We run a hospital transport service and fly blood and laboratory samples between sites in the city. We need a battery-electric medical delivery hexacopter, about 100 a year.

1. It carries our sealed box, 220 mm wide, 260 mm long and 230 mm high, with a full mass of 3 kg. In flight the box may shift by no more than 6 mm lengthwise and 6 mm sideways.
2. Ward staff load and unload the box from whichever end of the aircraft faces them, without tools.
3. With the box aboard it hovers for 0.38 h (23 minutes) on one charge, with a fifth of the charge left. It draws 2 kW in hover, at 44.4 V nominal, which our technicians are equipped for.
4. Ready to fly, with batteries but without the box, it weighs 12 kg at most.
5. With the rotors turning it fits within a circle of 2.1 m, inside the fence of our roof pads.
6. One person changes the batteries by hand. Nothing lifted between flights weighs more than 3 kg.
7. The hold stays shut without power and resists a pull of 100 N. It unlocks on command. The aircraft must refuse to start while the hold is open or not locked.
8. The structure takes 2.5 g in flight and on landing.
9. If propulsion or control fails, the aircraft with its box comes down at 6.5 m/s or less. Whatever does this has its own trigger and its own energy.
10. It works outdoors all year, rain included. Parts that wear or break on landing are changed with hand tools.

The maker is a sheet-metal and machining shop that buys in electronics and propellers. It cannot work carbon laminate, and its deburring tumbler takes nothing longer than 300 mm.

**Design reasoning**

**What the aircraft has to lift**

The brief allows 12 kg plus the 3 kg box. Without carbon laminate, plates and tubes become aluminium, and the pieces add up to about 13.8 kg. I therefore size everything for 16.8 kg, or 165 N. Each rotor hovers at 165 / 6 = 27.5 N. At 2.5 g each arm end sees 16.8 × 9.81 × 2.5 / 6 = 69 N, taken as 70 N, and the hub carries 410 N.

**Rotors inside a 2.1 m circle**

Ideal hover power falls as the propeller grows. Propellers of 23 inches (584 mm), 650 mm from the centre, span 1.88 m over the tips and leave about 60 mm between neighbours. Propellers of 20 inches would need some 15% more power and bring hover down to about 20 minutes. With the same tip gap, 26 inches would span slightly more than 2.1 m, which is too wide.

A rotor needs 0.8 N m at 3,270 rpm in hover. The direct-drive outrunner, built on a bought stator and magnet ring, is rated at 0.9 N m, with 1.5 at peak. At 4,400 rpm thrust rises by (4,400 / 3,270)² = 1.8, which leaves room to manoeuvre. At 160 rpm/V, 1.5 N m takes about 25 A of phase current, so 40 A controllers fit. The motor has the torque without a reducer, which would add wear.

The shaft runs in two 688 bearings, 18 mm apart. I estimate 3.5 N m of tilting moment in forward flight at 15 m/s, or 3.5 / 0.018 = 194 N on each bearing. Propeller thrust pulls the bell against the shaft's head, and an end screw and washer pass it to the lower bearing.

**Two packs under the hub, box under the packs**

Energy for 0.38 h at 2 kW with a fifth left is 950 Wh. One pack of that size weighs about 5 kg, which breaks the 3 kg lifting limit. Two 22.2 V, 22 Ah packs of 2.5 kg in series give 44.4 V and 977 Wh. They slide side by side onto T rails from the tail, plug themselves in and are locked by sprung plungers.

Packs on top of the hub would take the place that the parachute needs, so they hang below, and the cargo cage hangs below them.

**Arms and hub**

Folding arms would need hinges at the most loaded place, and the pad does not ask for them. Fixed tubes of 30 × 0.8 mm in 6061 are clamped in milled sockets. At the socket's mouth the moment is 70 N × 0.42 m = 29 N m, over a section modulus of 522 mm³: 56 MPa against a yield of 276.

The sockets stand between a 2 mm lower plate and a 1.2 mm deck, 40 mm apart, so that arm moments become a push in one plate and a pull in the other. Tenons under each socket set it in the lower plate. All six arms rise by 5 degrees.

**Separate legs, so the hold takes no landing blow**

A cage that also served as landing gear would pass each touchdown into its doors and latches. Instead two splayed 18 mm legs stand on a closed skid frame, and the door hinges clear the ground by 40 mm.

At 2.5 g each skid takes 206 N from its leg. Taken as a beam on its two end feet, it sees 103 N × 182 mm at the tee's edge, over 166 mm³: 113 MPa. The tube is 7075, 16 × 1 mm, with a yield of 503. Skids, ties, corners and rubber feet come off with screws.

**A hold that opens at both ends**

The box slides up the ramps of two acetal rails and drops 4 mm between end stops. The guides leave 5 mm in all across the box, and the stops 4 mm along it. Straps would hold it too, but they can be forgotten. A sponge roller, squeezed by 5 mm, presses down with an estimated 35 N. This suits the 230 mm high box only.

Each end has a door on friction hinges. An electromagnet could hold it shut, but only with power. A spring pushes a 4.9 mm stainless pin into a keeper on the door instead. The spring gives 0.43 N/mm, so 4.3 N when shut and 8.6 N when drawn. A servo with a 16 mm horn turns 37 degrees and draws the pin by 10 mm; its rated 0.4 N m gives 25 N at the tip. A ramp on the keeper lets the door latch when it is pushed shut.

A 100 N pull at the knob puts 92 N on the pin, 3.8 mm out from its guide: 30 MPa in bending. One inductive switch sees the pin and another the keeper, and the flight controller needs all four signals before it arms.

**Coming down without rotors**

A bought parachute with its own trigger, cell and gas ejector sits on top. Opening at 3 g pulls with about 500 N. The canopy must not carry that, so four screws take it through posts and hub spacers to the lower plate, at 125 N each. The puck antenna stands behind the lid's way out.

**Processes at 100 a year**

- Plates, bay, doors and cage are laser-cut aluminium, bent where needed at a radius of one thickness. Their edges are chamfered on the mill, as the largest do not fit the tumbler.
- Sockets, seats and leg brackets are milled, and the motor's round parts are turned.
- Hull halves, parachute tub, skid tees and corners are nylon powder prints, since 100 to 400 a year do not justify moulds for such shapes.
- The pod cover, at 600 a year, is injection moulded, with 1.2 mm walls and 1.5 degrees of draft.
- The canopy is thermoformed ASA, and its walls lean inward to leave the tool. Like the prints and the pod cover, it must be ordered outside the shop.

**Wiring**

Hover draws 2,000 / 44.4 = 45 A. Six branches at 18 A give 108 A at peak, so the main lead is 8 AWG with a plug for 120 A at peak, and each branch has a 30 A fuse. A cradle keeps the main plug home. Phase wires run inside the arms to plugs in the pods. The upper pack stands 22 V above ground, so battery data pass through an isolator. The cage's lead unplugs at the junction box on the cage, and those of both landing sensors under the hull.

**Assembly and service**

Sockets, controllers and power board go on the lower plate first, then the finished arms, the deck and the hull. The battery bay, with a strip glued under each top lip, follows from below, then cage, legs and skids. Canopy, parachute, propellers and batteries come last. Holes in the bay's floor let a driver reach the screws above it.

**Check against the brief**

1. Box: met, with 5 mm of total shift across, 5.5 with the play of the rails' screws, and 4 mm along, against 6 each way. The roller keeps it seated up to (35 + 29) / 29 = 2.2 g of downward acceleration.
2. Loading from either end without tools: met. Each end has a door with a knob, and 244 mm between its lower gussets for the 220 mm box.
3. Hover: 977 × 0.8 / 2,000 = 0.39 h at 44.4 V. The 2 kW is an estimate, so this is to be tested, with the larger parachute of point 9 aboard: hover power grows with mass to the power of 1.5, so 0.3 kg more already brings the time down to 0.38 h. If it falls short, the packs must hold more, within 3 kg each.
4. Mass: missed. About 13.8 kg against 12. Aluminium for laminate is only part of the cause: the hub's plates and all tubes weigh some 1.3 kg together, so bought-in laminate could not save the missing 1.8 kg. A question for the buyer: is 13.8 kg acceptable, plus what the larger parachute of point 9 and any larger packs of point 3 add?
5. Span: met, 1.88 m against 2.1.
6. Batteries: met, 2.5 kg each against 3, by hand. The full box is just at that limit.
7. Hold: stays shut without power, met: 4.3 N of spring keeps the pin in. Unlocks on command, met: 25 N at the servo's horn against 8.6 N of spring. The 100 N pull is to be tested, as the guides' screws bite in plastic. The start interlock is to be tested.
8. 2.5 g: to be tested. Arms and skids have margin by the sums above. The hub plates rely on working together, so a hub must be proof-loaded before first flight. Packs and hold hang from the bay's top lips. I estimate that bare lips would begin to yield from a touchdown of 0.6 m/s. The autopilot must land at 0.5 m/s or less, but a gust can use up that 0.1 m/s. So a 2 mm aluminium strip lies under each lip, between it and the screw heads, and brings the lip's support from 7.1 to 2.4 mm from the wall. That leaves 2.4 / 7.1 = a third of the bending, while a touchdown at 1 m/s brings about 1 / 0.6 = 1.7 times the load.
9. Descent: missed. The 2.1 m parachute comes down at 5.9 m/s only if its drag coefficient is 2.2, which is high, and even 6.5 m/s takes 1.84. So the parachute must be larger, sized on a coefficient that its maker has measured, and a drop test decides. The larger one adds mass and may need a taller tub. Own trigger and energy: met, both are in the bought pack.
10. Rain: to be tested. The motors are open to the weather, and their pods have drain holes. Frost and heat: not shown; the packs' charge and the controllers' cooling must be worked out for both. Landing and wearing parts change with hand tools: met, as legs, skids, feet, propellers, roller and whole motors are held by screws or nuts. Only the door hinges are riveted, and must be drilled out when worn.

Other points: riveted gussets keep the cage square while a door is open; its give with both open is to be measured. Four screw heads in the bay's floor stand only 1.1 mm below the packs, so the floor's sag at 2.5 g must be worked out, and flatter heads fitted if they would touch.

Open points, not yet in the model that follows:

- Point 9: the larger parachute holds up release.
- Point 4: the buyer's answer is needed before parts are ordered.

design.py (build123d, millimetres) builds the pieces and their assembly, and ends with product, the parts list, where each made piece names the folder of its shop programs. Its other words: bodies: what moves as one, the first standing still; joins: how the copies of a body hold; joints: a tree, each at 0 in the pose drawn; after: joints that move first; holds_by: the pair that keeps a setting, or hand, or load; stops: copies that meet at the end of a range; followers: pushed along until they touch; springs: their two ends; cables: drawn only; order: each copy with the way it comes from, and how far; show: about six seconds of the product at work; comes_out: pulls right out; carries: the load of its use; yearly: how many are made in a year; spec: the ratings, loads, sizes and flows of such a product; aside: pushed off its place meanwhile; drives: what moves each axis; tools: tool points with their payload; balances: it walks, flies, swims or balances. Part 1 of 4:

FILE: design.py
"""Medical delivery hexacopter. The nose is +y; the batteries come out at the tail, -y."""

import functools
import math

from build123d import *


# ---------------------------------------------------------------- sizes
CLEAR = {3: 3.4, 4: 4.5, 6: 6.6}  # clearance holes
PITCH = {3: 0.5, 4: 0.7, 6: 1}
TAP_OVERRUN = 4  # pitches drilled past a blind thread
CLINCH_HOLE = {3: 4.2, 4: 5.4, 6: 8.7}
PILOT = 2.3  # for 2.9 screws that cut their own thread in plastics
RIVET_HOLE = 3.1
LEAD_IN, EDGE, SLIP = 0.5, 0.3, 0.06  # chamfers, and the play of a pilot
SHEET, PLATE = 1.2, 2

# Hub
HUB_Z, HUB_GAP = 480, 40  # the lower plate's top face, and the room up to the deck
UNDER_DECK = HUB_Z + HUB_GAP
DECK_Z = UNDER_DECK + SHEET
ARM_ANGLES = [300, 0, 60, 120, 180, 240]  # rotors 1 to 6; the odd ones turn anticlockwise
BLADE_ANGLES = [2, 91, 70, 120, 11, 40]
ROOT_R, DIHEDRAL, REACH = 165, 5, 487  # REACH: along the arm, from the socket's shoulder to the rotor's axis
LOBE_START, LOBE_R = 106, 163

# Arm
TUBE_D, TUBE_WALL, TUBE_L, TUBE_START = 30, 0.8, 460, 3
TUBE_BORE = TUBE_D + 0.15  # takes drawn tube, 30 +- 0.1
SOCKET_L, SOCKET_W, SOCKET_END_WALL, SOCKET_CHEEK = 47, 42, 4, 1.5
SOCKET_BOLT_R, SOCKET_BOLT_Y, SOCKET_BOSS_R, SOCKET_THREAD = (122, 158), 16, 4, 10
SOCKET_POCKET_R = 5.5
TENON_L, TENON_H, TENON_PLAY = 12, 1.6, 0.1  # under each cheek; they set the socket on the lower plate
SLEEVE_D, SLEEVE_L, SOCKET_WIRE_D, SOCKET_ROOT_R = 34, 67, 22, 7.5
RIB_W, RIB_H, EAR_H, EAR_R, EAR_ROOT_R = 12, 20, 30, 5, 3.5
SOCKET_EAR, SOCKET_PINCH, SOCKET_PIN_X = (46, 61), (53.5, 24.6), 12
SLIT_W, SAW_D, SAW_OUT = 1.5, 50, 39  # SAW_OUT: the slitting saw's centre from the tube's axis
SOCKET_SLIT_X = 36

# Pod
SEAT_D, SEAT_X, SEAT_BORE_END = 33, (-69, -21), -24
SEAT_Z, SEAT_NOSE, SEAT_HORN, SEAT_FORK = (3, 8), 21, (25, 12), 14
SEAT_EAR_END, SEAT_EAR_Y, SEAT_PINCH, SEAT_ROOT_R, SEAT_SLIT_X = -54, 27, (-61.5, 22.5), 5.5, -42
SEAT_PIN_X, SEAT_BOSS_END, SEAT_FLAT = -56, -45, 16.4
SEAT_WIRE_D, SEAT_WIRE_Z = 16, -6  # the motor's plug passes
POD_D, POD_Z, POD_WALL, POD_DRAFT, POD_ROUND, POD_ROOT = 80, (-21, 17), 1.2, 1.5, 7, 0.5
POD_BOSS_D, POD_BOSS_BORE, POD_NOTCH_GAP, POD_NOTCH_R, DRAIN_D, DRAIN_AT = 9.4, 6.4, 0.4, 11, 3, (-8, 22)
POD_NOTCH_FLARE = 2  # a side: the notch's edges lean by over 3 degrees, and the mould shuts along them
LIGHT_BOARD, LIGHT_LEDGE, POD_LENS = (36, 12, 1.6), (1.5, 10, 3), (28, 9, 2)
LIGHT_LEAD_X, GLUE_GAP = 13, 0.1

# Motor: 24 slots, 28 poles
MOTOR_PCD, MOTOR_PILOT_D = 32, 20  # four M4 on PCD 32
BASE_D, BASE_Z, BASE_FLANGE_TOP, BASE_NECK_D, BASE_BORE = 40, (6, 29), 14, 24, 14
STATOR_D, STATOR_BORE, STATOR_Z, STATOR_H, STATOR_YOKE_D = 62, 22, 20, 10, 35
SLOTS, TOOTH_W, TIP_W, TIP_H = 24, 2.4, 6.2, 1.5
COIL_R, COIL_W, COIL_OVER = (19, 28.5), (4.5, 6.8), 2.3
POLES, AIR_GAP, MAGNET_W, RING_D, RING_WALL, RING_Z = 28, 0.5, 6, 72, 1.8, (19, 31)
BELL_D, BELL_Z, BELL_CEILING, BELL_ROUND, BELL_STEP_D = 75, (18, 35.5), 33.5, 5, 68
BELL_BORE, BELL_HUB_D, BELL_HUB_TOP = RING_D + SLIP, 28, 38
VENTS, VENT_R, VENT_W, VENT_ARC = 6, 24, 11, 20
BEARING_688, BEARING_PRESS = (8, 16, 5), 0.012  # the unbalance runs round the outer rings, so these are tight; the inner ones slide on the shaft
WAVE_WASHER, WAVE_FREE, WAVE_FITTED = (10.4, 8.2, 0.15), 2.3, 1  # on the upper inner ring; it preloads both bearings the way the thrust does
WAVE_TURNS, WAVES, WAVE_PRESS, CREST_GAP = 4, 3.5, 0.2, 0.02  # coiled crest to crest, so that it springs back from solid
INNER_RING_D, OUTER_RING_BORE = 10.6, 11
SHAFT_D, SHAFT_END, SHAFT_THREAD, SHAFT_RELIEF = 8, BASE_Z[0], 9, (7.6, 1.3)  # the end screw clamps its washer on the shaft's end, and not the bearings
SHAFT_PRESS = 0.03
SPIGOT_D, SPIGOT_H = 10, 4
THRUST_D, WASHER_BORE, WASHER_T = 10.4, 4.3, 1.5
BELL_BOSS_D, BELL_BOSS_Z = 16, BASE_Z[1] + WAVE_FITTED  # it grips the shaft against the propeller's tilting moment, and bears on the wave washer
MOTOR_PLUG, LIGHT_PLUG, POD_PLUG_X, PHASE_PITCH, PHASE_Z, LIGHT_LEAD_Z = (22, 13.3, 5.3), (12, 5, 4), -4, 3.5, -4, -9.5

# Propeller, 23 x 8 inch: four M3 on PCD 20, spigot 10
PROP_PCD, PROP_HUB_D, PROP_HUB_H, PROP_CAP_D = 20, 32, 6, 30
BLADE = [  # radius, chord, pitch angle, thickness, drop
    (13, 14, 2, 4.6, 0.3), (30, 26, 17, 5, -0.5), (55, 45, 23, 4.6, -1), (85, 55, 22, 4.4, 0), (120, 53, 18, 4, 0.5),
    (160, 46, 14.5, 3.4, 1), (205, 37, 12, 2.7, 1.5), (250, 28, 10, 2, 2), (280, 20, 9, 1.5, 2.5), (292, 11, 8.5, 1, 2.5)]
AEROFOIL = [(1, 0.06), (0.65, 0.5), (0.3, 0.68), (0.07, 0.42), (0, 0), (0.07, -0.28), (0.3, -0.32), (0.65, -0.2), (1, -0.06)]

# Canopy; z = 0 is the deck. Rows: height, lean of the wall, the right half's corners from tail to nose
CANOPY_WALL, CANOPY_DRAWN, CANOPY_CORNER, CANOPY_RIM, APRON_Y = 1.6, 0.75, 12, 1.3, -143  # DRAWN: the share of the wall left on upright faces
CANOPY_SKIRT = (-28, 4, [(49, -168), (56, -133.5), (110, -101), (110, 101), (56, 133.5), (35.5, 196)])
CANOPY_ROWS = [
    (CANOPY_RIM, 8, [(47, -166), (54, -132), (108, -100), (108, 100), (54, 132), (34, 194)]),
    (9, 18, [(46.5, -165.3), (53, -131), (106, -99), (105, 95), (52.5, 129), (32.5, 189)]),
    (19, 28, [(45.5, -164), (51.5, -129), (101, -98), (99, 78), (49, 120), (30, 172)]),
    (30, 42, [(43, -160), (49, -126), (93, -96), (90, 58), (45, 108), (27, 147)]),
    (41, 52, [(38, -148), (45, -119), (81, -93), (79, 43), (41, 93), (24, 121)]),
    (48, 64, [(32, -133), (41, -110), (70, -89), (69, 36), (37, 80), (21, 102)]),
    (51.6, 90, [(25, -120), (35, -103), (60, -84), (59, 31), (32, 71), (17, 90)])]
CANOPY_TOP = CANOPY_ROWS[-1][0]
SWITCH_Z, SWITCH_BEZEL, SWITCH_Y = 13, (30, 15, 2), -165.1
STATUS_Z, STATUS_LENS, STATUS_Y = -12, (58, 9, 2), -167
SWITCH_LEAN, SWITCH_DEPTH, STATUS_LEAN = 5.5, 14, 3.9
GASKET_T, GASKET_W = 2, 6
POST_FLATS, POST_L, POST_THREAD, STUD_L = 7, 50, 10, 16

# Hull; z = 0 is the lower plate's top face. Rows: height, tail corner, tail root, side, shoulder, flare, nose root, nose corner
HULL_WALL, HULL_CORNER, FLARE_Y = 1.6, 8, (50, 18)
HULL_ROWS = [
    (-4, (36, -149), (47, -129), 106.5, 98, 120, (49, 129), (26, 162)),
    (3, (42, -159), (50, -131), 108, 99.5, 122, (53, 131), (31, 179)),
    (14, (44, -163), (51, -132), 108.5, 100.5, 123, (54.5, 132.5), (33.5, 190)),
    (HUB_GAP, (44, -163), (51, -132), 108.5, 100.5, 123, (54.5, 132.5), (34.5, 195))]
HULL_FLOOR_Y, HULL_GAP = 90, 0.3
HULL_BOSS_D, HULL_BOSS_H = 7, 12
HULL_SIDE_BOSS, HULL_TAIL_BOSS, HULL_NOSE_BOSS = (98, 60), (28, -150), (35, 150)
HULL_CABLE_WAY, HULL_CABLE_Y = (64, 28), 126
HULL_VENTS, HULL_VENT, HULL_VENT_Y = 7, (20, 3), -128
NOSE_WINDOW, NOSE_WINDOW_Z, NOSE_FRAME = (44, 14), 30, (52, 21)
NOSE_PANE, NOSE_PANE_Y = (48, 17, 2), 191.5
COAX_HOLE_D, COAX_Y, COAX_Z = 4, 28, 4
STATUS_BOARD_Y = -158

# Between the plates
LOWER_PLATE = [(38, -108), (72, -108), (103.5, -91), (103.5, -50), (116, -20)]
LOWER_WINDOW_D, LOWER_SLOT, LOBE_WINDOW = 84, (50, 36, 82), (24, 22)
ESC, ESC_R, ESC_SCREW = (50, 26, 12), 87, (74, 8)
CONVERTER, CONVERTER_R, CONVERTER_SCREWS = (38, 22, 12), 87, (76, 92)
CONVERTER_ANGLES = [210, 330, 30]  # 5 V, 5 V, 12 V
BOARD_APOTHEM, BOARD_NOSE, BOARD_T, BOARD_HOLE, BOARD_HOLE_D = 54, 46, 2, (45, 26), 3.2
BOARD_POST_D, BOARD_POST_L, BOARD_NOTCH_D = 7, 6, 11
BRANCH_R, FEED_R, XT30, XT30_PLUG_H, XT30_PITCH = 45, 30, (5.2, 10.2, 10), 8, 5
XT90, XT90_PIN_Y, XT90_PITCH, XT90_PLUG_L = (20.8, 27, 10.4), 27, 10.9, 22
XT30_PIN_D, XT90_PIN_D, MAIN_D = 1.8, 3.8, 6.3  # MAIN_D: 8 AWG
CRADLE_W, CRADLE_Y, CRADLE_H, CRADLE_PLAY, CRADLE_THROAT, CRADLE_SCREW = 25, (50, 80), 19, 0.2, 5.5, (7, 56)
SENSE_PLUG, SENSE_Y = (10, 4.5, 8), -42

# On the deck. Each module: size, and where its middle stands
FLIGHT_CONTROLLER, FLIGHT_Y, DAMPER_D, DAMPER_H, DAMPER_AT = (44, 62, 18), -20, 10, 6, (15, 24)
COMPUTER, COMPUTER_AT = (62, 44, 20), (0, 68)
RECEIVER, RECEIVER_AT = (50, 30, 10), (0, -122)
RADIO, RADIO_AT, MODEM_AT = (26, 46, 12), (76, 56), (-76, 56)
BEACON, BEACON_AT = (28, 20, 9), (0, 122)
DEPTH_CAMERA, DEPTH_CAMERA_AT = (46, 20, 20), (0, 180)
PORT_OUT, PORT_H, MODULE_THREAD, MODULE_EDGE = 2, 6, 6, 6
SIGNAL_R, OUTPUT_R, TAIL_HOLE_Y = 92, 98, -84
GROMMET_HOLE, GROMMET_D, GROMMET_BORE, GROMMET_LIP, SEALING_BORE = 10, 14, 7, 1.5, 3.2
FRONT_SLOT, FRONT_SLOT_Y, DECK_ROOT_R = (50, 18), 29, 2
DECK_WINDOWS = [((30, 44), [(-58, -18), (58, -18)]), ((28, 30), [(0, 68)]), ((34, 22), [(0, 146)]), ((16, 28), [(0, -20)])]
STUB_R, STUB_D, STUB_H = 144, 20, 52

# Parachute and puck antenna; z = 0 is the canopy's top
CHUTE_Y, CHUTE_WALL, CHUTE_CORNER, CHUTE_SCREW = -18, 2, 18, (52, 33)
TUB_ROWS, LID_ROWS = [(0, 116), (21, 132), (28, 132)], [(28, 132), (32, 131), (38, 122), (42, 102)]  # height, width
TONGUE_W, TONGUE_T, TONGUE_GAP, TONGUE_Z = 16, 1.2, 1.5, (21.5, 34.5)
BARB, BARB_Z, BARB_POCKET = 0.7, (24, 24.4), (1, 22, 25.2)  # the pocket: depth, floor, roof
DRIP_Z, DRIP_WALL, DRIP_GAP, LID_TAB = (25.5, 30), 1.2, 0.5, (26, 8, 2.5)  # the lid's edge over the joint, and a tab for a finger
WELL, WELL_CORNER, WELL_GAP = (92, 104, 24.5), 12, 0.4  # the tub reaches down through the canopy
PACK_ROWS, PACK_FOOT, PACK_SCREW_D = [(2, 107), (21, 120), (33, 120), (38, 110)], -21, 10
CHUTE_BASE, CHUTE_LEAD_Y, LEAD_HOLE_D = (112, 76, 1.5), -60, 6
PUCK_Y, PUCK_LEAD_Y, SHELF_W, SHELF_Z = -120, -106, 44, (15, 20)  # the puck stands clear of the lid's way out
PUCK_PROFILE = [(0, 0), (25, 0), (32, 8), (32, 18), (24, 41), (0, 41)]
PUCK_POST_D, PUCK_POST_L, PUCK_POST_AT, PUCK_POST_SEAT = 5, 25, 13, 2

# Battery bay; z = 0 is its underside
BAY_Z, BAY_W, BAY_Y, BAY_LIP, BAY_LIP_Y = 373.5, 209, (-104, 92), 19, 88
BAY_SCREW_X, BAY_SCREW_Y = 93, (-80, -27, 27, 80)  # the inner ones take the load to the legs on landing
LIP_STRIP_W = 17  # centred on the screws, it ends just short of the wall's bend
BAY_H = HUB_Z - PLATE - BAY_Z
BAY_TAB, BAY_TAB_Z, SILL_H, SILL_W = 18, (6, 100), 14, (196, 168)  # the walls' front tabs; the floor's sills at tail and nose
BULKHEAD_W, BULKHEAD_Z, BULKHEAD_LIP = 204, (3, 58), 16
TAB_RIVET_X, TAB_RIVET_Z, SILL_RIVET_X, SILL_RIVET_Z = 94, (12, 30, 48), (22, 66), 9
ISOLATOR, ISOLATOR_AT = (36, 20, 10), (0, 20)
BAY_LUG_Y, BAY_LUG_Z, PLUNGER_AT = -120, (74, 97), (-110, 85)
BAY_WINDOW, BAY_WINDOW_Y, BAY_WINDOW_Z = (36, 50), (-62, 0, 56), 50
BAY_FLOOR_WINDOW, BAY_FLOOR_WINDOW_Y, ACCESS_D = (72, 62), (-59, 36), 8
BATTERY, BATTERY_X, BATTERY_Z, BATTERY_ROUND = (98, 208, 88), 52, 4.5, 9
HANDLE, HANDLE_Z = (68, 20, 40), 54
BATTERY_RAMP, LOCK_POCKET = (8, 22), (8, 5)  # the ramp pushes the plunger back, and it drops into the pocket
T_STEM, T_HEAD, T_RAIL_Y, T_SCREW_Y, T_SLOT, T_PLAY = (16, 6), (26, 4), (-104, 80), (-88, -8, 72), (68, 10), 0.3
T_LEAD, T_TAPER, T_MOUTH = 20, 5, (3, 2, 4.5)  # the rail's end is pointed, and the battery's slot flares aside, down and up
DOCK_FLANGE, DOCK_BODY, DOCK_NOSE, DOCK_TAIL = (60, 24, 5), (40, 16, 7.4), (36, 12, 10), (36, 14, 3)
DOCK_Z, DOCK_SCREW_X, DOCK_FLOAT = 36, 26, 0.8
PLUNGER_PIN_D, PLUNGER_STROKE, PLUNGER_KNOB = 3.5, 5, (14, 8)
PLUNGER_BODY, PLUNGER_THREAD, PLUNGER_NOSE = (10, 5), 6, 12
BOOM_W, BOOM_H, BOOM_Y, BOOM_RIVETS = 62, 13, (-22, 268), (20, (-12, 82))
BOOM_WINDOW, BOOM_WINDOW_Y, BOOT = (36, 60), (36, 128, 196), (6, 4)  # BOOT: where a sensor's lead leaves it
CLIP, CLIP_BORE, CLIP_X, CLIP_Y = (10, 10, 5), 3.2, 42, (25, 75)
CAMERA, FINDER, SENSOR_X, SENSOR_Y = (30, 36, 28), (20, 36, 22), (-12, 16), 250  # they look down ahead of the skid tie
SENSOR_PLUG, SENSOR_PLUG_Z, RISER_Y = (24, 8, 6), 455, 136

# Legs; along a leg, 0 is the skid's axis
SKID_X, SKID_Y, SKID_Z, SKID_D, SPLAY = 280, 210, 24, 16, 17.5
SKID_WALL, TIE_WALL = 1, 0.6
LEG_D, LEG_WALL, LEG_Z = 18, 1, (12, 436)
LEG_SLEEVE_D, LEG_SLEEVE_Z, LEG_SLEEVE_CORE, LEG_THREAD_L, LEG_RELIEF = 22, (376, 469), 16, 9, (20.6, 2)  # M22 x 1
LEG_BORE, LEG_SLEEVE_FIT, LEG_SLEEVE_CHAMFER, LEG_NUT_BORE, LEG_NUT_RECESS = LEG_D + 0.1, LEG_SLEEVE_D - SLIP, 0.7, 18.5, 22.3
FERRULE_D, FERRULE_L, LEG_NUT_D, LEG_NUT_L, LEG_NUT_LIP, LEG_NUT_THREAD = 20.5, 6, 25, 15, 2, 6
BRACKET_T, BRACKET_BOSS_X, BRACKET_BOSS_D, BRACKET_FACE, BRACKET_SET = 5, 142, 32, 447, 457
WHIP_X, WHIP_D, WHIP_L, WHIP_TAB_W = 192, 9, 55, 16
TEE_LEG, TEE_SKID, TEE_PLAY, TEE_WEB, TEE_SCREW = (26, 52), (23, 56), 0.05, 5.5, (17, 18)
CORNER_D, CORNER_ARM, CORNER_STOP, CORNER_HOLLOW_D, CORNER_HOLLOW_Z = 24, (22, 34), 12, 18, (-6.5, 9.5)
CORNER_BOLT, CORNER_FLAT, CORNER_SPOT_D, CORNER_PLAY, TUBE_BOLT_D = 23, 10, 9, 0.1, 3.2
FOOT_D, FOOT_H, FOOT_WEB, FOOT_WELL_D = (17, 20), 11, 3, 7  # the feet take the first blow of a landing

# Cargo cage; u is the distance from the middle toward a door
CAGE_W, CAGE_U, CAGE_Z, CAGE_FLANGE = 290, 171, (44, 322.3), 18
SIDE_WINDOW, SIDE_WINDOW_Z, WINDOW_R, POST_FLANGE_Z = (276, 218), 183, 16, (49, 319.5)
RAIL_FLANGE_U = 166.5  # the gussets pass between the rails' flanges and the posts'
CAGE_RIVET_X, FLOOR_RIVET_Y, HEADER_RIVET_U = 133, (-150, 0, 150), (132, 160)
FLOOR_W, FLOOR_WINDOW, FLOOR_WINDOW_Y = 278, (204, 134), 77
HEADER_U, HEADER_LIP, HEADER_LIP_W = 120, 14, 240
HEADER_WINDOW, HEADER_WINDOW_X, HEADER_WINDOW_U = (40, 22), (-98, 50, 98), 143
GUSSET_H, GUSSET_LIP, GUSSET_RUN = 23, 7, (18, 42)  # bent from floor and headers and riveted to the posts, they keep the cage square while a door is open
FLOOR_GUSSETS, HEADER_GUSSETS = (FLOOR_W, 244), (284, 36)  # the width over a pair, and the gap between the two for box or keeper
GUSSET_ROOT_U, GUSSET_ROUND, BEND_RELIEF = CAGE_U - 3 * SHEET, 3, 2
GUSSET_RIVET_H, GUSSET_RIVET_EDGE = (9, 18), 6
FLUSH_RIVET_D, FLUSH_HEAD_D, FLUSH_TAIL = 3, 4.6, (4.5, 1.5)  # the doors shut over the gussets' rivets
BRIDGE_Y, BRIDGE_LIPS, BRIDGE_RIVET_Y, CAGE_POST_Y = (-66, 24), ((240, 18), (280, 14)), (-56, -14, 14), (-56, 14)
BRIDGE_WINDOWS = [((150, 30), (0, -41)), ((46, 28), (-52, 0))]
JUNCTION, JUNCTION_AT = (30, 28, 32), (32, -2)
CARGO_RAIL_X, CARGO_RAIL_L, CARGO_RAIL_LEAD = (102, 112.5, 119.5), 336, (30, 4)  # for a box 220 wide
CARGO_RAIL_TOE, CARGO_RAIL_WAIST = 0.8, (196, 3.5)  # the height at which its ramps begin, and the relief between its screws
CARGO_RAIL_H, CARGO_WELL_L, CARGO_WELL_R = (3, 7, 10), 264, 5.5  # ledge, end stops, guide; the box, 260 long, drops between the stops
CARGO_SCREW_Y = (-110, 110)
BOX_H, ROLLER_D, ROLLER_W, ROLLER_SQUEEZE = 230, 45, 20, 5  # the roller presses the box into its well with about 35 N
AXLE_D, AXLE_L, AXLE_PLAY = 5, 21, 0.2
FORK_CHEEK, FORK_W, FORK_EYE_D, FORK_TIE, FORK_SCREW_Y, FORK_PILOT_DEPTH = 6, 28, 12, (5, 3), 7, 10
DOOR_Z, DOOR_WINDOW_W, DOOR_WINDOW_Z, LOBE_D, KNOB_Z = (47, 323), 204, (88, 293), 56, 289
DOOR_EYE_D, DOOR_EYE = 6, (128, 308)
KNOB_D, KNOB_H, KNOB_NECK, KNOB_ROUND, KNOB_THREAD = 24, 12, (14, 4), 2, 7.3
HINGE_U, HINGE_Z, HINGE_L, HINGE_D, HINGE_LEAF, HINGE_RIVET = 175.5, 43, 150, 6, 25, (64, 18)
DOOR_SWING = 97.5  # the knob then rests on the ground

# Latch; x as at the tail's door
PIN_U, PIN_Z, PIN_D, PIN_NOSE, PIN_STROKE = 160, 310, 4.9, 1, 10
PIN_X, PIN_BODY_D, PIN_BODY_X, PIN_FLANGE_D, PIN_FLANGE_X = (-66, 2), 7, (-46, -14), 17, (-30, -28)
GUIDE, GUIDE_BORE, GUIDE_SCREW_Y, GUIDE_PILOT_DEPTH, HOLDER_X = (9, 15, 19), 5, 3.2, 9, 9.5
HOLDER_LEAD = 1  # the keeper slides in along the holder's face, which stands proud of the sensor's
SPRING_D, SPRING_WIRE, SPRING_COILS, SPRING_FREE = 9.2, 0.7, 8, 36
KEEPER_W, KEEPER_Z, KEEPER_FOOT, KEEPER_BORE, KEEPER_SCREW_Z, KEEPER_THREAD = 8, (282, 319), 5, 6.5, 315, 5.5
KEEPER_FLAG, KEEPER_NOSE_Z, KEEPER_RAMP, KEEPER_RISE, KEEPER_ROOT_R = (14, 297), (305.5, 312), (16, 26), 7, 3.5
SERVO, SERVO_Z, SERVO_OFFSET, SERVO_TAB, SERVO_SCREW = (40, 20, 26), 314, 10, (55, 3), (24, 5)  # standard servo: four holes 48 x 10
SENSOR_D, SENSOR_PITCH, SENSOR_L, SENSOR_HOLE = 5, 0.5, 20, 5.3  # M5 x 0.5
DOOR_SENSOR, PIN_SENSOR = (5.5, 300.5), (-27.5, 319.5)  # x and z of their faces: 1.5 off the keeper's flag, and 1 over the pin's flange
SERVO_X, SERVO_U, HORN_L, HORN_TIP_D, HORN_T, HORN_SWING = -30.4, 137, 16, 5, 3, 37

BOTTOM = (Align.CENTER, Align.CENTER, Align.MIN)
TOP = (Align.CENTER, Align.CENTER, Align.MAX)
BOTH = (-1, 1)


def polar(radius, angle):
    return radius * math.cos(math.radians(angle)), radius * math.sin(math.radians(angle))


def turned(point, angle):
    (x, y), (c, s) = point, polar(1, angle)
    return x * c - y * s, x * s + y * c


def middle(span):
    return (span[0] + span[1]) / 2


def length(span):
    return span[1] - span[0]


def fourfold(x, y, y0=0):
    return [(a * x, y0 + b * y) for b in BOTH for a in BOTH]


def pair(x, y):
    return [(-x, y), (x, y)]


def gusset_holes(wide):
    return [p for h in GUSSET_RIVET_H for p in pair(wide / 2 - GUSSET_RIVET_EDGE, h)]


def level(z):
    return Plane.XY.offset(z)


def rims(edges, diameter):
    return [e for e in edges.filter_by(GeomType.CIRCLE) if abs(e.radius - diameter / 2) < 1e-4]


SOCKET_BOLTS = [(r, s * SOCKET_BOLT_Y) for r in SOCKET_BOLT_R for s in BOTH]
PLATE_BOLTS = [turned(p, a) for a in ARM_ANGLES for p in SOCKET_BOLTS]
MOTOR_BOLTS = [polar(MOTOR_PCD / 2, 45 + 90 * k) for k in range(4)]
PROP_BOLTS = [polar(PROP_PCD / 2, 45 + 90 * k) for k in range(4)]
POD_SCREWS = [(SEAT_HORN[0], s * SEAT_HORN[1]) for s in BOTH]
ESC_SCREWS = [turned((ESC_SCREW[0], s * ESC_SCREW[1]), a) for a in ARM_ANGLES for s in BOTH]
CONVERTER_HOLES = [polar(r, a) for a in CONVERTER_ANGLES for r in CONVERTER_SCREWS]
CRADLE_SCREWS = pair(*CRADLE_SCREW)
XT30_PINS = [turned((r, s * XT30_PITCH / 2), a) for r, angles in ((BRANCH_R, ARM_ANGLES), (FEED_R, CONVERTER_ANGLES)) for a in angles for s in BOTH]
REAR_BOSSES = pair(HULL_SIDE_BOSS[0], -HULL_SIDE_BOSS[1]) + pair(*HULL_TAIL_BOSS)
FRONT_BOSSES = pair(*HULL_SIDE_BOSS) + pair(*HULL_NOSE_BOSS)
CANOPY_POSTS = fourfold(*CHUTE_SCREW, CHUTE_Y)
CANOPY_HOLES = {CLEAR[4]: CANOPY_POSTS, GROMMET_HOLE: [(0, PUCK_LEAD_Y)]}
BAY_SCREWS, CAGE_POSTS = ([p for y in rows for p in pair(BAY_SCREW_X, y)] for rows in (BAY_SCREW_Y, CAGE_POST_Y))
PUCK_POSTS = fourfold(PUCK_POST_AT, PUCK_POST_AT, PUCK_Y)
GROMMETS = [polar(SIGNAL_R, a) for a in ARM_ANGLES] + [polar(OUTPUT_R, a) for a in CONVERTER_ANGLES[:2]] + [(0, TAIL_HOLE_Y)]
T_SCREWS = [p for y in T_SCREW_Y for p in pair(BATTERY_X, y)]
BOOM_HOLES = [p for y in BOOM_RIVETS[1] for p in pair(BOOM_RIVETS[0], y)]
CARGO_SCREWS = [p for y in CARGO_SCREW_Y for p in pair(middle(CARGO_RAIL_X[1:]), y)]
FLOOR_RIVETS = [p for y in FLOOR_RIVET_Y for p in pair(CAGE_RIVET_X, y)]
HEADER_RIVETS = [p for u in HEADER_RIVET_U for p in pair(CAGE_RIVET_X, -u)]
BRIDGE_RIVETS = [p for y in BRIDGE_RIVET_Y for p in pair(CAGE_RIVET_X, y)]
HINGE_RIVET_X = (-HINGE_RIVET[0], 0, HINGE_RIVET[0])
HINGE_FLOOR_RIVETS = [(x, s * (HINGE_U - HINGE_RIVET[1])) for s in BOTH for x in HINGE_RIVET_X]
SIDE_RIVETS = (FLOOR_RIVET_Y, sorted({s * u for u in BRIDGE_RIVET_Y + HEADER_RIVET_U for s in BOTH}))  # one side serves left and right
GUSSET_RIVETS = [(x, z + SHEET - s * h) for s, z, (wide, _) in zip(BOTH, CAGE_Z, (FLOOR_GUSSETS, HEADER_GUSSETS)) for x, h in gusset_holes(wide)]
POST_RIVETS = [(s * CAGE_U, z, CAGE_W / 2 - x) for s in BOTH for x, z in GUSSET_RIVETS if x > 0]  # the same, in a side
GUIDE_X = (PIN_BODY_X[0] - PIN_STROKE - GUIDE[0] / 2, PIN_BODY_X[1] + GUIDE[0] / 2)
GUIDE_SCREWS = [(x, -PIN_U + s * GUIDE_SCREW_Y) for x in (*GUIDE_X, HOLDER_X) for s in BOTH]
SERVO_SCREWS = [(SERVO_X + SERVO_OFFSET + x, y) for x, y in fourfold(*SERVO_SCREW, -SERVO_U)]
SPRING_FITTED = PIN_FLANGE_X[0] - PIN_BODY_X[0] + PIN_STROKE
BULKHEAD_Y = BAY_Y[1] + 2 * SHEET
BATTERY_FRONT = BULKHEAD_Y + SHEET - DOCK_BODY[2]
BULKHEAD_RIVETS = [p for z in TAB_RIVET_Z for p in pair(TAB_RIVET_X, z)] + [p for x in SILL_RIVET_X for p in pair(x, SILL_RIVET_Z)]
DOCK_SCREWS = [(x + s * DOCK_SCREW_X, z) for x, z in pair(BATTERY_X, DOCK_Z) for s in BOTH]
BULKHEAD = Plane((0, BULKHEAD_Y, 0), x_dir=(-1, 0, 0), z_dir=(0, 1, 0)).location  # in the bay
XT90_BACK = XT90_PIN_Y - 2.5
MAIN_END, MAIN_RISE = XT90_BACK + XT90[1] + XT90_PLUG_L, BOARD_POST_L + BOARD_T + XT90[2] / 2
ROLLER_Z = CAGE_Z[0] + 2 * SHEET + CARGO_RAIL_H[0] + BOX_H - ROLLER_SQUEEZE + ROLLER_D / 2
FORK_SCREWS = fourfold((AXLE_L + FORK_CHEEK) / 2, FORK_SCREW_Y)
ARM_PIN_HOLES = [(SOCKET_PIN_X - TUBE_START, 4.2), (REACH + SEAT_PIN_X - TUBE_START, 3.2)]
SOCKET_LEVEL = Plane(Rot(0, DIHEDRAL, 0))  # the hub's level, seen from the rising arm
SKID_L, TIE_L = 2 * (SKID_Y - CORNER_STOP), 2 * (SKID_X - CORNER_STOP)
CORNER_BOLTS = [Pos(0, -CORNER_BOLT, 0) * Rot(0, 90, 0), Pos(-CORNER_BOLT, 0, 0) * Rot(-90, 0, 0)]
LEG = Pos(SKID_X, 0, SKID_Z) * Rot(0, -SPLAY, 0)
BRACKET_ORIGIN = (BRACKET_BOSS_X, 0, HUB_Z - PLATE)
LEG_IN_BRACKET = Plane(Pos(BRACKET_ORIGIN).inverse() * LEG)


def module_holes(size):
    """Two M3 holes on a module's long axis."""
    reach = max(size[:2]) / 2 - MODULE_EDGE
    return [(s * reach, 0) if size[0] > size[1] else (0, s * reach) for s in BOTH]


def holes_of(*modules):
    return [(x + dx, y + dy) for size, (x, y) in modules for dx, dy in module_holes(size)]


MODULE_SCREWS = holes_of((COMPUTER, COMPUTER_AT), (RECEIVER, RECEIVER_AT), (RADIO, RADIO_AT), (RADIO, MODEM_AT), (BEACON, BEACON_AT))
DEPTH_SCREWS = holes_of((DEPTH_CAMERA, DEPTH_CAMERA_AT))
DECK_HOLES = {CLEAR[3]: MODULE_SCREWS + DEPTH_SCREWS + REAR_BOSSES + FRONT_BOSSES, CLEAR[4]: PLATE_BOLTS + CANOPY_POSTS, CLEAR[6]: pair(STUB_R, 0), GROMMET_HOLE: GROMMETS}
SENSOR_SCREWS = holes_of((CAMERA, (SENSOR_X[0], SENSOR_Y)), (FINDER, (SENSOR_X[1], SENSOR_Y)))
ISOLATOR_SCREWS, JUNCTION_SCREWS = holes_of((ISOLATOR, ISOLATOR_AT)), holes_of((JUNCTION, JUNCTION_AT))


# ---------------------------------------------------------------- outlines
def whole(half):
    return [*half, *((-x, y) for x, y in reversed(half))]


def inset(corners, by):
    """An anticlockwise polygon with every side moved inward."""
    out = []
    for before, here, after in zip([corners[-1], *corners[:-1]], corners, [*corners[1:], corners[0]]):
        a, b = ((Vector(q) - Vector(p)).normalized().rotate(Axis.Z, 90) for p, q in ((before, here), (here, after)))
        moved = Vector(here) + (a + b) * (by / (1 + a.dot(b)))
        out.append((moved.X, moved.Y))
    return out


def rounded_outline(half, radius, z=0, by=0):
    with BuildSketch(level(z)) as outline:
        Polygon(*inset(whole(half), by), align=None)
        fillet(outline.vertices(), radius)
    return outline.sketch


def hull_half_outline(row):
    _, tail, tail_root, side, shoulder, flare, nose_root, nose = row
    return [tail, tail_root, (side, -shoulder), (side, -FLARE_Y[0]), (flare, -FLARE_Y[1]),
            (flare, FLARE_Y[1]), (side, FLARE_Y[0]), (side, shoulder), nose_root, nose]


def arm_lobes(gap=0, reach=LOBE_R):
    with BuildSketch() as lobes:
        with PolarLocations(middle((LOBE_START, reach)), len(ARM_ANGLES)):
            RectangleRounded(reach - LOBE_START, SOCKET_W + 2 * gap, 3)
    return lobes.sketch


def flange(origin, out, up, leg):
    """The section of a flange, bent at a radius of one thickness from the sheet's far face at origin; leg is its outer height."""
    with BuildSketch(Plane(origin, x_dir=out, z_dir=Vector(out).cross(Vector(up)))) as section:
        with Locations((0, 2 * SHEET)):
            Circle(2 * SHEET)
            Circle(SHEET, mode=Mode.SUBTRACT)
        Rectangle(2 * SHEET, 2 * SHEET, align=Align.MIN, mode=Mode.INTERSECT)
        with Locations((SHEET, 2 * SHEET)):
            Rectangle(SHEET, leg - 2 * SHEET, align=Align.MIN)
    return section.sketch


def ring(outer, bore, height):
    with BuildPart() as piece:
        Cylinder(outer / 2, height, align=BOTTOM)
        Hole(bore / 2)
    return piece.part


def tapped_hole(d, depth):
    Hole(d / 2, depth)
    Hole((d - PITCH[d]) / 2, depth + TAP_OVERRUN * PITCH[d])


def tube(diameter, wall, long):
    return ring(diameter, diameter - 2 * wall, long)


# ---------------------------------------------------------------- arm
def make_arm_tube():
    with BuildPart() as arm:
        with BuildSketch(Plane.YZ):
            Circle(TUBE_D / 2)
            Circle(TUBE_D / 2 - TUBE_WALL, mode=Mode.SUBTRACT)
        extrude(amount=TUBE_L)
        for x, d in ARM_PIN_HOLES:  # for the locating screws
            with Locations((x, 0, TUBE_D / 2)):
                Hole(d / 2, 3 * TUBE_WALL)
    return arm.part


def sleeve_section(diameter, root_radius, up, side=0):
    """A round sleeve with a rib on top, and one at the side."""
    with BuildSketch() as section:
        Circle(diameter / 2)
        Rectangle(RIB_W, up, align=(Align.CENTER, Align.MIN))
        if side:
            Rectangle(side, RIB_W, align=(Align.MIN, Align.CENTER))
        fillet([v for v in section.vertices() if abs(math.hypot(v.X, v.Y) - diameter / 2) < 1e-4 and min(abs(v.X), abs(v.Y)) > 1], root_radius)
    return section.sketch


def socket_plan():
    with BuildSketch() as plan:
        with Locations((-SOCKET_L, 0)):
            RectangleRounded(SOCKET_L + 2 * SOCKET_END_WALL, SOCKET_W, 3, align=(Align.MIN, Align.CENTER))
    return plan.sketch


def socket_pocket():
    """The room for the wires between the socket's cheeks, open toward the hub."""
    inner, outer = (r - ROOT_R for r in SOCKET_BOLT_R)
    with BuildSketch() as pocket:
        with Locations((-SOCKET_END_WALL, 0)):
            Rectangle(SOCKET_L + 2 * SOCKET_END_WALL, 2 * (SOCKET_BOLT_Y - SOCKET_BOSS_R), align=(Align.MAX, Align.CENTER))
        with Locations((middle((inner, outer)), 0)):
            Rectangle(outer - inner - 2 * SOCKET_BOSS_R, SOCKET_W - 2 * SOCKET_CHEEK)
        fillet([v for v in pocket.vertices() if abs(v.Y) > SOCKET_BOLT_Y or v.X > outer], SOCKET_POCKET_R)
    return pocket.sketch


def socket_tenons(play=0):
    with BuildSketch() as tenons:
        with Locations(*((middle(SOCKET_BOLT_R) - ROOT_R, s * (SOCKET_W - SOCKET_CHEEK) / 2) for s in BOTH)):
            Rectangle(TENON_L + 2 * play, SOCKET_CHEEK + 2 * play)
    return tenons.sketch


def socket_rib_outline():
    """The rib from the side: low under the locating screw, high at the pinch screw."""
    with BuildSketch() as outline:
        Rectangle(SLEEVE_L + EAR_R, 2 * RIB_H, align=(Align.MIN, Align.CENTER))
        with Locations((SOCKET_EAR[0], 0)):
            Rectangle(length(SOCKET_EAR), EAR_H, align=Align.MIN)
        fillet(outline.vertices().group_by(Axis.Y)[-1], EAR_R)
        fillet([v for v in outline.vertices() if abs(v.Y - RIB_H) < 1e-4 and 0 < v.X < SLEEVE_L], EAR_ROOT_R)
    return outline.sketch


def make_arm_socket():
    with BuildPart() as socket:
        extrude(Plane.YZ * sleeve_section(SLEEVE_D, SOCKET_ROOT_R, EAR_H), amount=SLEEVE_L)
        extrude(Plane.XZ * socket_rib_outline(), amount=SLEEVE_D, both=True, mode=Mode.INTERSECT)
        add(socket_block())
        with Locations(Plane.YZ.offset(SLEEVE_L)):
            CounterSinkHole(TUBE_BORE / 2, TUBE_BORE / 2 + LEAD_IN, SLEEVE_L - TUBE_START, 90)
            Hole(SOCKET_WIRE_D / 2, SLEEVE_L + 2 * SOCKET_END_WALL)
        with BuildSketch(Plane.XZ):
            with Locations((SOCKET_SLIT_X + SAW_D / 2, SAW_OUT)):
                SlotCenterToCenter(SAW_D, SAW_D)
        extrude(amount=SLIT_W / 2, both=True, mode=Mode.SUBTRACT)
        with Locations(Plane.XZ * Pos(SOCKET_PINCH)):
            Hole(CLEAR[4] / 2, RIB_W)
        with Locations((SOCKET_PIN_X, 0, RIB_H)):
            Hole(2, RIB_H / 2)  # M4
    return socket.part


def socket_block():
    with BuildPart() as block:
        extrude(SOCKET_LEVEL * socket_plan(), amount=HUB_GAP / 2, both=True)
        split(bisect_by=Plane.YZ, keep=Keep.BOTTOM)
        extrude(SOCKET_LEVEL * socket_pocket(), amount=HUB_GAP, both=True, mode=Mode.SUBTRACT)
        extrude(SOCKET_LEVEL.offset(-HUB_GAP / 2) * socket_tenons(), amount=-TENON_H)
        with Locations(*(SOCKET_LEVEL.location * Pos(r - ROOT_R, y, s * HUB_GAP / 2) for r, y in SOCKET_BOLTS for s in BOTH)):
            tapped_hole(4, SOCKET_THREAD)
    return block.part


def seat_platform():
    with BuildSketch() as platform:
        with Locations((SEAT_X[1], 0)):
            Rectangle(SEAT_HORN[0] + EAR_R - SEAT_X[1], 2 * SEAT_FLAT, align=(Align.MIN, Align.CENTER))
        fillet(platform.vertices().group_by(Axis.X)[-1], EAR_R)
        with Locations((SEAT_NOSE, 0)):
            RectangleRounded(SEAT_D, SEAT_FORK, SEAT_ROOT_R, align=(Align.MIN, Align.CENTER), mode=Mode.SUBTRACT)
    return platform.sketch


def seat_ear_outline():
    """The sleeve from above: the side rib stays only as the pinch screw's ear."""
    with BuildSketch() as outline:
        with Locations((SEAT_X[0], SEAT_FLAT)):
            Rectangle(length(SEAT_X), 2 * SEAT_FLAT, align=(Align.MIN, Align.MAX))
            Rectangle(SEAT_EAR_END - SEAT_X[0], SEAT_EAR_Y - SEAT_FLAT, align=Align.MIN)
        fillet(outline.vertices().group_by(Axis.Y)[-1], 4)
        fillet([v for v in outline.vertices() if abs(v.Y - SEAT_FLAT) < 1e-4 and abs(v.X - SEAT_EAR_END) < 1e-4], SEAT_ROOT_R)
    return outline.sketch


def make_motor_seat():
    with BuildPart() as seat:
        extrude(Plane.YZ.offset(SEAT_X[0]) * sleeve_section(SEAT_D, SEAT_ROOT_R, RIB_H, SEAT_EAR_Y), amount=length(SEAT_X))
        extrude(seat_ear_outline(), amount=SEAT_D, both=True, mode=Mode.INTERSECT)
        with Locations((SEAT_BOSS_END, 0, SEAT_FLAT)):
            Box(SEAT_D, SEAT_D, SEAT_D, align=(Align.MIN, Align.CENTER, Align.MIN), mode=Mode.SUBTRACT)  # clears the bell
        with Locations(Pos(SEAT_X[0], 0, 0) * Rot(0, -90, 0)):
            CounterSinkHole(TUBE_BORE / 2, TUBE_BORE / 2 + LEAD_IN, SEAT_BORE_END - SEAT_X[0], 90)
        with Locations(Pos(SEAT_X[1], 0, SEAT_WIRE_Z) * Rot(0, 90, 0)):
            Hole(SEAT_WIRE_D / 2, SEAT_X[1] - SEAT_BORE_END + 1)
        extrude(level(SEAT_Z[0]) * seat_platform(), amount=length(SEAT_Z))
        Hole(MOTOR_PILOT_D / 2, SEAT_D)
        with Locations(*MOTOR_BOLTS):
            Hole(CLEAR[4] / 2, SEAT_D)
        with Locations(*POD_SCREWS):
            Hole(1.5, SEAT_D)  # M3
        with BuildSketch():
            with Locations((SEAT_SLIT_X - SAW_D / 2, SAW_OUT)):
                SlotCenterToCenter(SAW_D, SAW_D)
        extrude(amount=SLIT_W / 2, both=True, mode=Mode.SUBTRACT)
        with Locations(SEAT_PINCH):
            Hole(CLEAR[3] / 2, RIB_W)
        with Locations((SEAT_PIN_X, 0, RIB_H)):
            Hole(1.5, RIB_H / 2)  # M3
    return seat.part


def pod_cup(wall=0):
    """The pod's outside, or with wall the room in it."""
    top, foot = POD_D / 2 - wall, POD_D / 2 - wall - (length(POD_Z) - wall) * math.tan(math.radians(POD_DRAFT))
    with BuildPart() as cup:
        with Locations((0, 0, POD_Z[0] + wall)):
            Cone(foot, top, length(POD_Z) - wall, align=BOTTOM)
        fillet(cup.edges().sort_by(Axis.Z)[0], POD_ROUND - wall)
    return cup.part


def pod_screw_wells():
    with BuildPart() as wells:
        with BuildSketch(level(SEAT_Z[0] - POD_WALL)):
            with Locations(*POD_SCREWS):
                Circle(POD_BOSS_BORE / 2)
        extrude(amount=POD_Z[0] - SEAT_Z[0], taper=-1)
        fillet(wells.edges().group_by(Axis.Z)[-1], POD_ROOT / 2)
    return wells.part


def pod_notch():
    """The opening for the motor seat's sleeve, seen along the arm."""
    half, over = SEAT_D / 2 + POD_NOTCH_GAP, POD_Z[1] + 1
    with BuildSketch(Plane.YZ.offset(SEAT_X[1])) as notch:
        Polygon(*whole([(half, -half), (half + POD_NOTCH_FLARE, over)]), align=None)
        fillet(notch.vertices().group_by(Axis.Y)[0], POD_NOTCH_R)
    return notch.sketch


def make_pod_cover():
    floor = POD_Z[0] + POD_WALL
    with BuildPart() as cover:
        add(pod_cup())
        add(pod_cup(POD_WALL), mode=Mode.SUBTRACT)
        extrude(pod_notch(), amount=-POD_D / 2, mode=Mode.SUBTRACT)
        with BuildSketch(level(SEAT_Z[0])):
            with Locations(*POD_SCREWS):
                Circle(POD_BOSS_D / 2)
        extrude(amount=floor - SEAT_Z[0], taper=-1)
        fillet(cover.edges(Select.NEW), POD_ROOT)
        add(pod_screw_wells(), mode=Mode.SUBTRACT)
        with BuildSketch(level(floor)):  # ledges for the light board
            with Locations(*pair((LIGHT_BOARD[0] - LIGHT_LEDGE[0]) / 2, 0)):
                Rectangle(*LIGHT_LEDGE[:2])
        extrude(amount=LIGHT_LEDGE[2], taper=2)
        fillet(cover.edges(Select.LAST).group_by(Axis.Z)[0], POD_ROOT)
        with Locations(*POD_SCREWS):
            Hole(CLEAR[3] / 2, SEAT_D)
        with Locations(DRAIN_AT):
            Hole(DRAIN_D / 2, POD_D)
        Box(POD_LENS[0] + 2 * GLUE_GAP, POD_LENS[1] + 2 * GLUE_GAP, POD_D, mode=Mode.SUBTRACT)
    return cover.part


def slab(size, radius):
    with BuildPart() as piece:
        with BuildSketch():
            RectangleRounded(*size[:2], radius)
        extrude(amount=size[2])
    return piece.part


def make_pod_lens():
    return slab(POD_LENS, 0.5)


def make_light_board():
    return slab(LIGHT_BOARD, 1)

# ---------------------------------------------------------------- motor; the pieces keep the pod's z
def make_motor_base():
    bearing_d, bearing_w = BEARING_688[1:]
    with BuildPart() as base:
        for d, z0, z1 in ((MOTOR_PILOT_D - SLIP, BASE_Z[0], SEAT_Z[1]), (BASE_D, SEAT_Z[1], BASE_FLANGE_TOP),
                          (BASE_NECK_D, BASE_FLANGE_TOP, STATOR_Z), (STATOR_BORE - SLIP, STATOR_Z, BASE_Z[1])):
            with Locations((0, 0, z0)):
                Cylinder(d / 2, z1 - z0, align=BOTTOM)
        chamfer([*base.edges().group_by(Axis.Z)[0], *base.edges().group_by(Axis.Z)[-1]], LEAD_IN)
        Hole(BASE_BORE / 2)
        with Locations(Pos(0, 0, BASE_Z[1]), Pos(0, 0, BASE_Z[0]) * Rot(180, 0, 0)):
            CounterSinkHole((bearing_d - BEARING_PRESS) / 2, bearing_d / 2 + EDGE, bearing_w, 90)  # 688 seats, N7
        with Locations(*MOTOR_BOLTS):
            Hole(2)  # M4
    return base.part


def bell_vent(angle=0):
    with BuildSketch() as vent:
        with BuildLine(mode=Mode.PRIVATE):
            path = CenterArc((0, 0), VENT_R, angle - VENT_ARC / 2, VENT_ARC)
        SlotArc(path, VENT_W)
    return vent.sketch


def make_motor_bell():
    with BuildPart() as bell:
        with Locations((0, 0, BELL_Z[0])):
            Cylinder(BELL_D / 2, length(BELL_Z), align=BOTTOM)
        fillet(bell.edges().sort_by(Axis.Z)[-1], BELL_ROUND)
        with Locations((0, 0, BELL_Z[1])):
            Cylinder(BELL_HUB_D / 2, BELL_HUB_TOP - BELL_Z[1], align=BOTTOM)
        with Locations((0, 0, BELL_Z[0])):
            Hole(BELL_BORE / 2, RING_Z[1] - BELL_Z[0])
            Hole(BELL_STEP_D / 2, BELL_CEILING - BELL_Z[0])
        chamfer(rims(bell.edges().group_by(Axis.Z)[0], BELL_BORE), LEAD_IN)
        with Locations((0, 0, BELL_BOSS_Z)):
            Cylinder(BELL_BOSS_D / 2, BELL_CEILING - BELL_BOSS_Z, align=BOTTOM)
        with Locations((0, 0, BELL_HUB_TOP)):
            CounterSinkHole((SHAFT_D - SHAFT_PRESS) / 2, SHAFT_D / 2 + EDGE, None, 90)
        with Locations(*PROP_BOLTS):
            Hole(1.5)  # M3
        for k in range(VENTS):
            extrude(level(BELL_CEILING) * bell_vent(360 * k / VENTS), amount=BELL_HUB_TOP - BELL_CEILING, mode=Mode.SUBTRACT)
    return bell.part


def make_motor_shaft():
    with BuildPart() as shaft:
        with Locations((0, 0, SHAFT_END)):
            Cylinder(SHAFT_D / 2, BELL_HUB_TOP - SHAFT_RELIEF[1] - SHAFT_END, align=BOTTOM)
        with Locations((0, 0, BELL_HUB_TOP)):
            Cylinder(SHAFT_RELIEF[0] / 2, SHAFT_RELIEF[1], align=TOP)
            Cylinder((SPIGOT_D - SLIP) / 2, SPIGOT_H, align=BOTTOM)
        chamfer([shaft.edges().sort_by(Axis.Z)[k] for k in (0, -1)], LEAD_IN)
        with Locations((0, 0, SHAFT_END)):
            tapped_hole(4, SHAFT_THREAD)
    return shaft.part


def make_shaft_washer():
    return ring(THRUST_D, WASHER_BORE, WASHER_T)


def make_stator():
    with BuildPart() as stator:
        with BuildSketch(level(STATOR_Z)):
            Circle(STATOR_YOKE_D / 2)
            with PolarLocations(STATOR_D / 2, SLOTS):
                Rectangle((STATOR_D - STATOR_YOKE_D) / 2 + 1, TOOTH_W, align=(Align.MAX, Align.CENTER))
            with PolarLocations(STATOR_D / 2 - 0.2, SLOTS):
                Rectangle(TIP_H, TIP_W, align=(Align.MAX, Align.CENTER))
            Circle(STATOR_D / 2 - 0.05, mode=Mode.INTERSECT)
            Circle(STATOR_BORE / 2, mode=Mode.SUBTRACT)
        extrude(amount=STATOR_H)
    return stator.part


def make_winding():
    (r0, r1), (w0, w1) = COIL_R, COIL_W
    with BuildPart() as winding:
        with BuildSketch(level(STATOR_Z - COIL_OVER)):
            with PolarLocations(0, SLOTS):
                Polygon((r0, -w0 / 2), (r1, -w1 / 2), (r1, w1 / 2), (r0, w0 / 2), align=None)
        extrude(amount=STATOR_H + 2 * COIL_OVER)
        with BuildSketch(level(STATOR_Z)):
            with PolarLocations(middle(COIL_R), SLOTS):
                Rectangle(length(COIL_R) + 1, TOOTH_W)
        extrude(amount=STATOR_H, mode=Mode.SUBTRACT)
        with BuildSketch(level(STATOR_Z - COIL_OVER)):  # the links from coil to coil
            Circle(r0 + 2)
            Circle(r0 - 1, mode=Mode.SUBTRACT)
        extrude(amount=COIL_OVER / 2)
    return winding.part


def make_magnet_ring():
    face = STATOR_D / 2 + AIR_GAP
    with BuildPart() as rotor:
        with BuildSketch(level(RING_Z[0])):
            Circle(RING_D / 2)
            Circle(RING_D / 2 - RING_WALL, mode=Mode.SUBTRACT)
            with PolarLocations(face, POLES):
                Rectangle(RING_D / 2 - face - 1, MAGNET_W, align=(Align.MIN, Align.CENTER))
        extrude(amount=length(RING_Z))
    return rotor.part


def blade_section(radius, chord, pitch, thickness, drop):
    along, up = polar(1, pitch)
    plane = Plane((radius, 0, PROP_HUB_H / 2 - drop), x_dir=(0, along, up), z_dir=(1, 0, 0))
    points = [((0.4 - u) * chord, (v - 0.18) * thickness) for u, v in AEROFOIL]
    with BuildSketch(plane) as section:
        with BuildLine():
            Spline(*points)
            Line(points[-1], points[0])
        make_face()
    return section.sketch


@functools.cache
def make_anticlockwise_propeller():
    with BuildPart() as propeller:
        blade = loft([blade_section(*row) for row in BLADE])
        add(blade.rotate(Axis.Z, 180))
        Cylinder(PROP_HUB_D / 2, PROP_HUB_H, align=BOTTOM)
        with Locations(*(Pos(0, 0, z) * Rot(tilt, 0, 0) for z, tilt in ((PROP_HUB_H, 0), (0, 180)))):
            Cylinder(PROP_HUB_D / 2, PROP_HUB_H, align=BOTTOM, mode=Mode.SUBTRACT)
        Hole(SPIGOT_D / 2, 2 * PROP_HUB_H)
        with Locations(*PROP_BOLTS):
            Hole(1.6, 2 * PROP_HUB_H)
    return propeller.part


def make_clockwise_propeller():
    with BuildPart() as propeller:
        add(mirror(make_anticlockwise_propeller(), Plane.XZ, mode=Mode.PRIVATE))
    return propeller.part


def make_propeller_cap():
    with BuildPart() as cap:
        Cylinder(PROP_CAP_D / 2, PLATE, align=BOTTOM)
        with Locations(*PROP_BOLTS):
            Hole(CLEAR[3] / 2)
    return cap.part


# ---------------------------------------------------------------- hub
def make_lower_plate():
    with BuildPart() as plate:
        with BuildSketch():
            add(rounded_outline([*LOWER_PLATE, *((x, -y) for x, y in reversed(LOWER_PLATE))], 4))
            add(arm_lobes())
            Circle(LOWER_WINDOW_D / 2, mode=Mode.SUBTRACT)
            with Locations(*((0, s * LOWER_SLOT[2]) for s in BOTH)):
                RectangleRounded(*LOWER_SLOT[:2], 8, mode=Mode.SUBTRACT)
            with PolarLocations(middle(SOCKET_BOLT_R), len(ARM_ANGLES)):  # the sockets drain here
                RectangleRounded(*LOBE_WINDOW, 6, mode=Mode.SUBTRACT)
            for angle in ARM_ANGLES:
                add(Rot(0, 0, angle) * Pos(ROOT_R, 0) * socket_tenons(TENON_PLAY), mode=Mode.SUBTRACT)
            for x, y in fourfold(*HULL_SIDE_BOSS):  # the hull's bosses pass here
                with Locations((x + math.copysign(HULL_BOSS_D, x), y)):
                    SlotCenterToCenter(2 * HULL_BOSS_D, HULL_BOSS_D + 2, mode=Mode.SUBTRACT)
        extrude(amount=PLATE)
        for holes, d in ((PLATE_BOLTS + CANOPY_POSTS, CLEAR[4]), (BAY_SCREWS, CLINCH_HOLE[4]), (ESC_SCREWS + CONVERTER_HOLES + CRADLE_SCREWS + fourfold(*BOARD_HOLE), CLEAR[3])):
            with Locations(*holes):
                Hole(d / 2)
    return plate.part


def deck_outline():
    with BuildSketch() as outline:
        add(rounded_outline(hull_half_outline(HULL_ROWS[-1]), HULL_CORNER))
        add(arm_lobes())
        offset(amount=DECK_ROOT_R)
        offset(amount=-DECK_ROOT_R)  # rounds the inside corners
    return outline.sketch


def deck_slot(grown=0):
    with BuildSketch() as slot:
        with Locations((0, FRONT_SLOT_Y)):
            SlotOverall(FRONT_SLOT[0] + grown, FRONT_SLOT[1] + grown)
    return slot.sketch


def deck_windows():
    with BuildSketch() as windows:
        add(deck_slot())
        for size, places in DECK_WINDOWS:
            with Locations(*places):
                RectangleRounded(*size, 6)
    return windows.sketch


def make_deck_plate():
    with BuildPart() as deck:
        extrude(deck_outline(), amount=SHEET)
        extrude(deck_windows(), amount=SHEET, mode=Mode.SUBTRACT)
        for d, holes in DECK_HOLES.items():
            with Locations(*holes):
                Hole(d / 2)
    return deck.part


def make_power_board():
    with BuildPart() as board:
        with BuildSketch() as outline:
            RegularPolygon(BOARD_APOTHEM, 6, major_radius=False, rotation=30)
            split(bisect_by=Plane.XZ.offset(-BOARD_NOSE))
            fillet(outline.vertices(), 3)
            with Locations(*CANOPY_POSTS):  # the hub's spacers pass here
                Circle(BOARD_NOTCH_D / 2, mode=Mode.SUBTRACT)
        extrude(amount=BOARD_T)
        for holes, d in ((fourfold(*BOARD_HOLE), BOARD_HOLE_D), (XT30_PINS, XT30_PIN_D), (pair(XT90_PITCH / 2, XT90_PIN_Y), XT90_PIN_D)):
            with Locations(*holes):
                Hole(d / 2)
    return board.part


def make_board_post():
    return ring(BOARD_POST_D, BOARD_HOLE_D, BOARD_POST_L)


def make_plug_cradle():
    """The main plug lies in it. Its end wall keeps the plug in its socket, and both leads snap into that wall."""
    bed, wall = BOARD_POST_L + BOARD_T, MAIN_END + CRADLE_PLAY
    with BuildPart() as cradle:
        with BuildSketch(Plane.YZ):
            Polygon((CRADLE_Y[0], 0), (CRADLE_Y[1], 0), (CRADLE_Y[1], CRADLE_H), (wall, CRADLE_H), (CRADLE_Y[0], bed + 2), align=None)
        extrude(amount=CRADLE_W / 2, both=True)
        with Locations((0, wall, bed)):
            Box(XT90[0] + 2 * CRADLE_PLAY, length(CRADLE_Y), CRADLE_H, align=(Align.CENTER, Align.MAX, Align.MIN), mode=Mode.SUBTRACT)
            Box(XT90[0] + 2 * CRADLE_PLAY, XT90_PLUG_L / 2, 2 * bed, align=(Align.CENTER, Align.MAX, Align.CENTER), mode=Mode.SUBTRACT)
        with BuildSketch(Plane.XZ.offset(-CRADLE_Y[1])):
            with Locations(*pair(XT90_PITCH / 2, MAIN_RISE)):
                Circle(MAIN_D / 2)
                Rectangle(CRADLE_THROAT, CRADLE_H, align=(Align.CENTER, Align.MIN))
        extrude(amount=CRADLE_Y[1] - wall, mode=Mode.SUBTRACT)
        with Locations(*CRADLE_SCREWS):
            Hole(PILOT / 2)
    return cradle.part


def standoff(long):
    """Hexagon bar, so that a spanner holds it; tapped M4 at both ends."""
    with BuildPart() as piece:
        with BuildSketch():
            RegularPolygon(POST_FLATS / 2, 6, major_radius=False)
        extrude(amount=long)
        with Locations((0, 0, 0), (0, 0, long)):
            tapped_hole(4, POST_THREAD)
    return piece.part


def make_hub_spacer():
    """Under each canopy post, so that the parachute pulls on the lower plate, where the load hangs. Its stud pilots the deck."""
    return standoff(HUB_GAP)


def make_post():
    return standoff(POST_L)


@functools.cache
def hull_body(wall=0):
    """The hull's outside, or with wall the room in it."""
    rows = [(row[0] + wall * (k in (0, len(HULL_ROWS) - 1)), hull_half_outline(row)) for k, row in enumerate(HULL_ROWS)]
    with BuildPart() as body:
        loft([rounded_outline(half, HULL_CORNER, z, wall) for z, half in rows])
    return body.part


def hull_bosses(places):
    """Screw bosses under the deck, each tied to the nearest wall."""
    with BuildPart() as bosses:
        with BuildSketch(level(HUB_GAP - HULL_BOSS_H)):
            for x, y in places:
                out = (0, -1) if (abs(x), y) == HULL_TAIL_BOSS else (math.copysign(1, x), 0)
                SlotCenterPoint((x + 10 * out[0], y + 10 * out[1]), (x, y), HULL_BOSS_D)
        extrude(amount=HULL_BOSS_H)
        add(hull_body(HULL_WALL / 2), mode=Mode.INTERSECT)
    return bosses.part
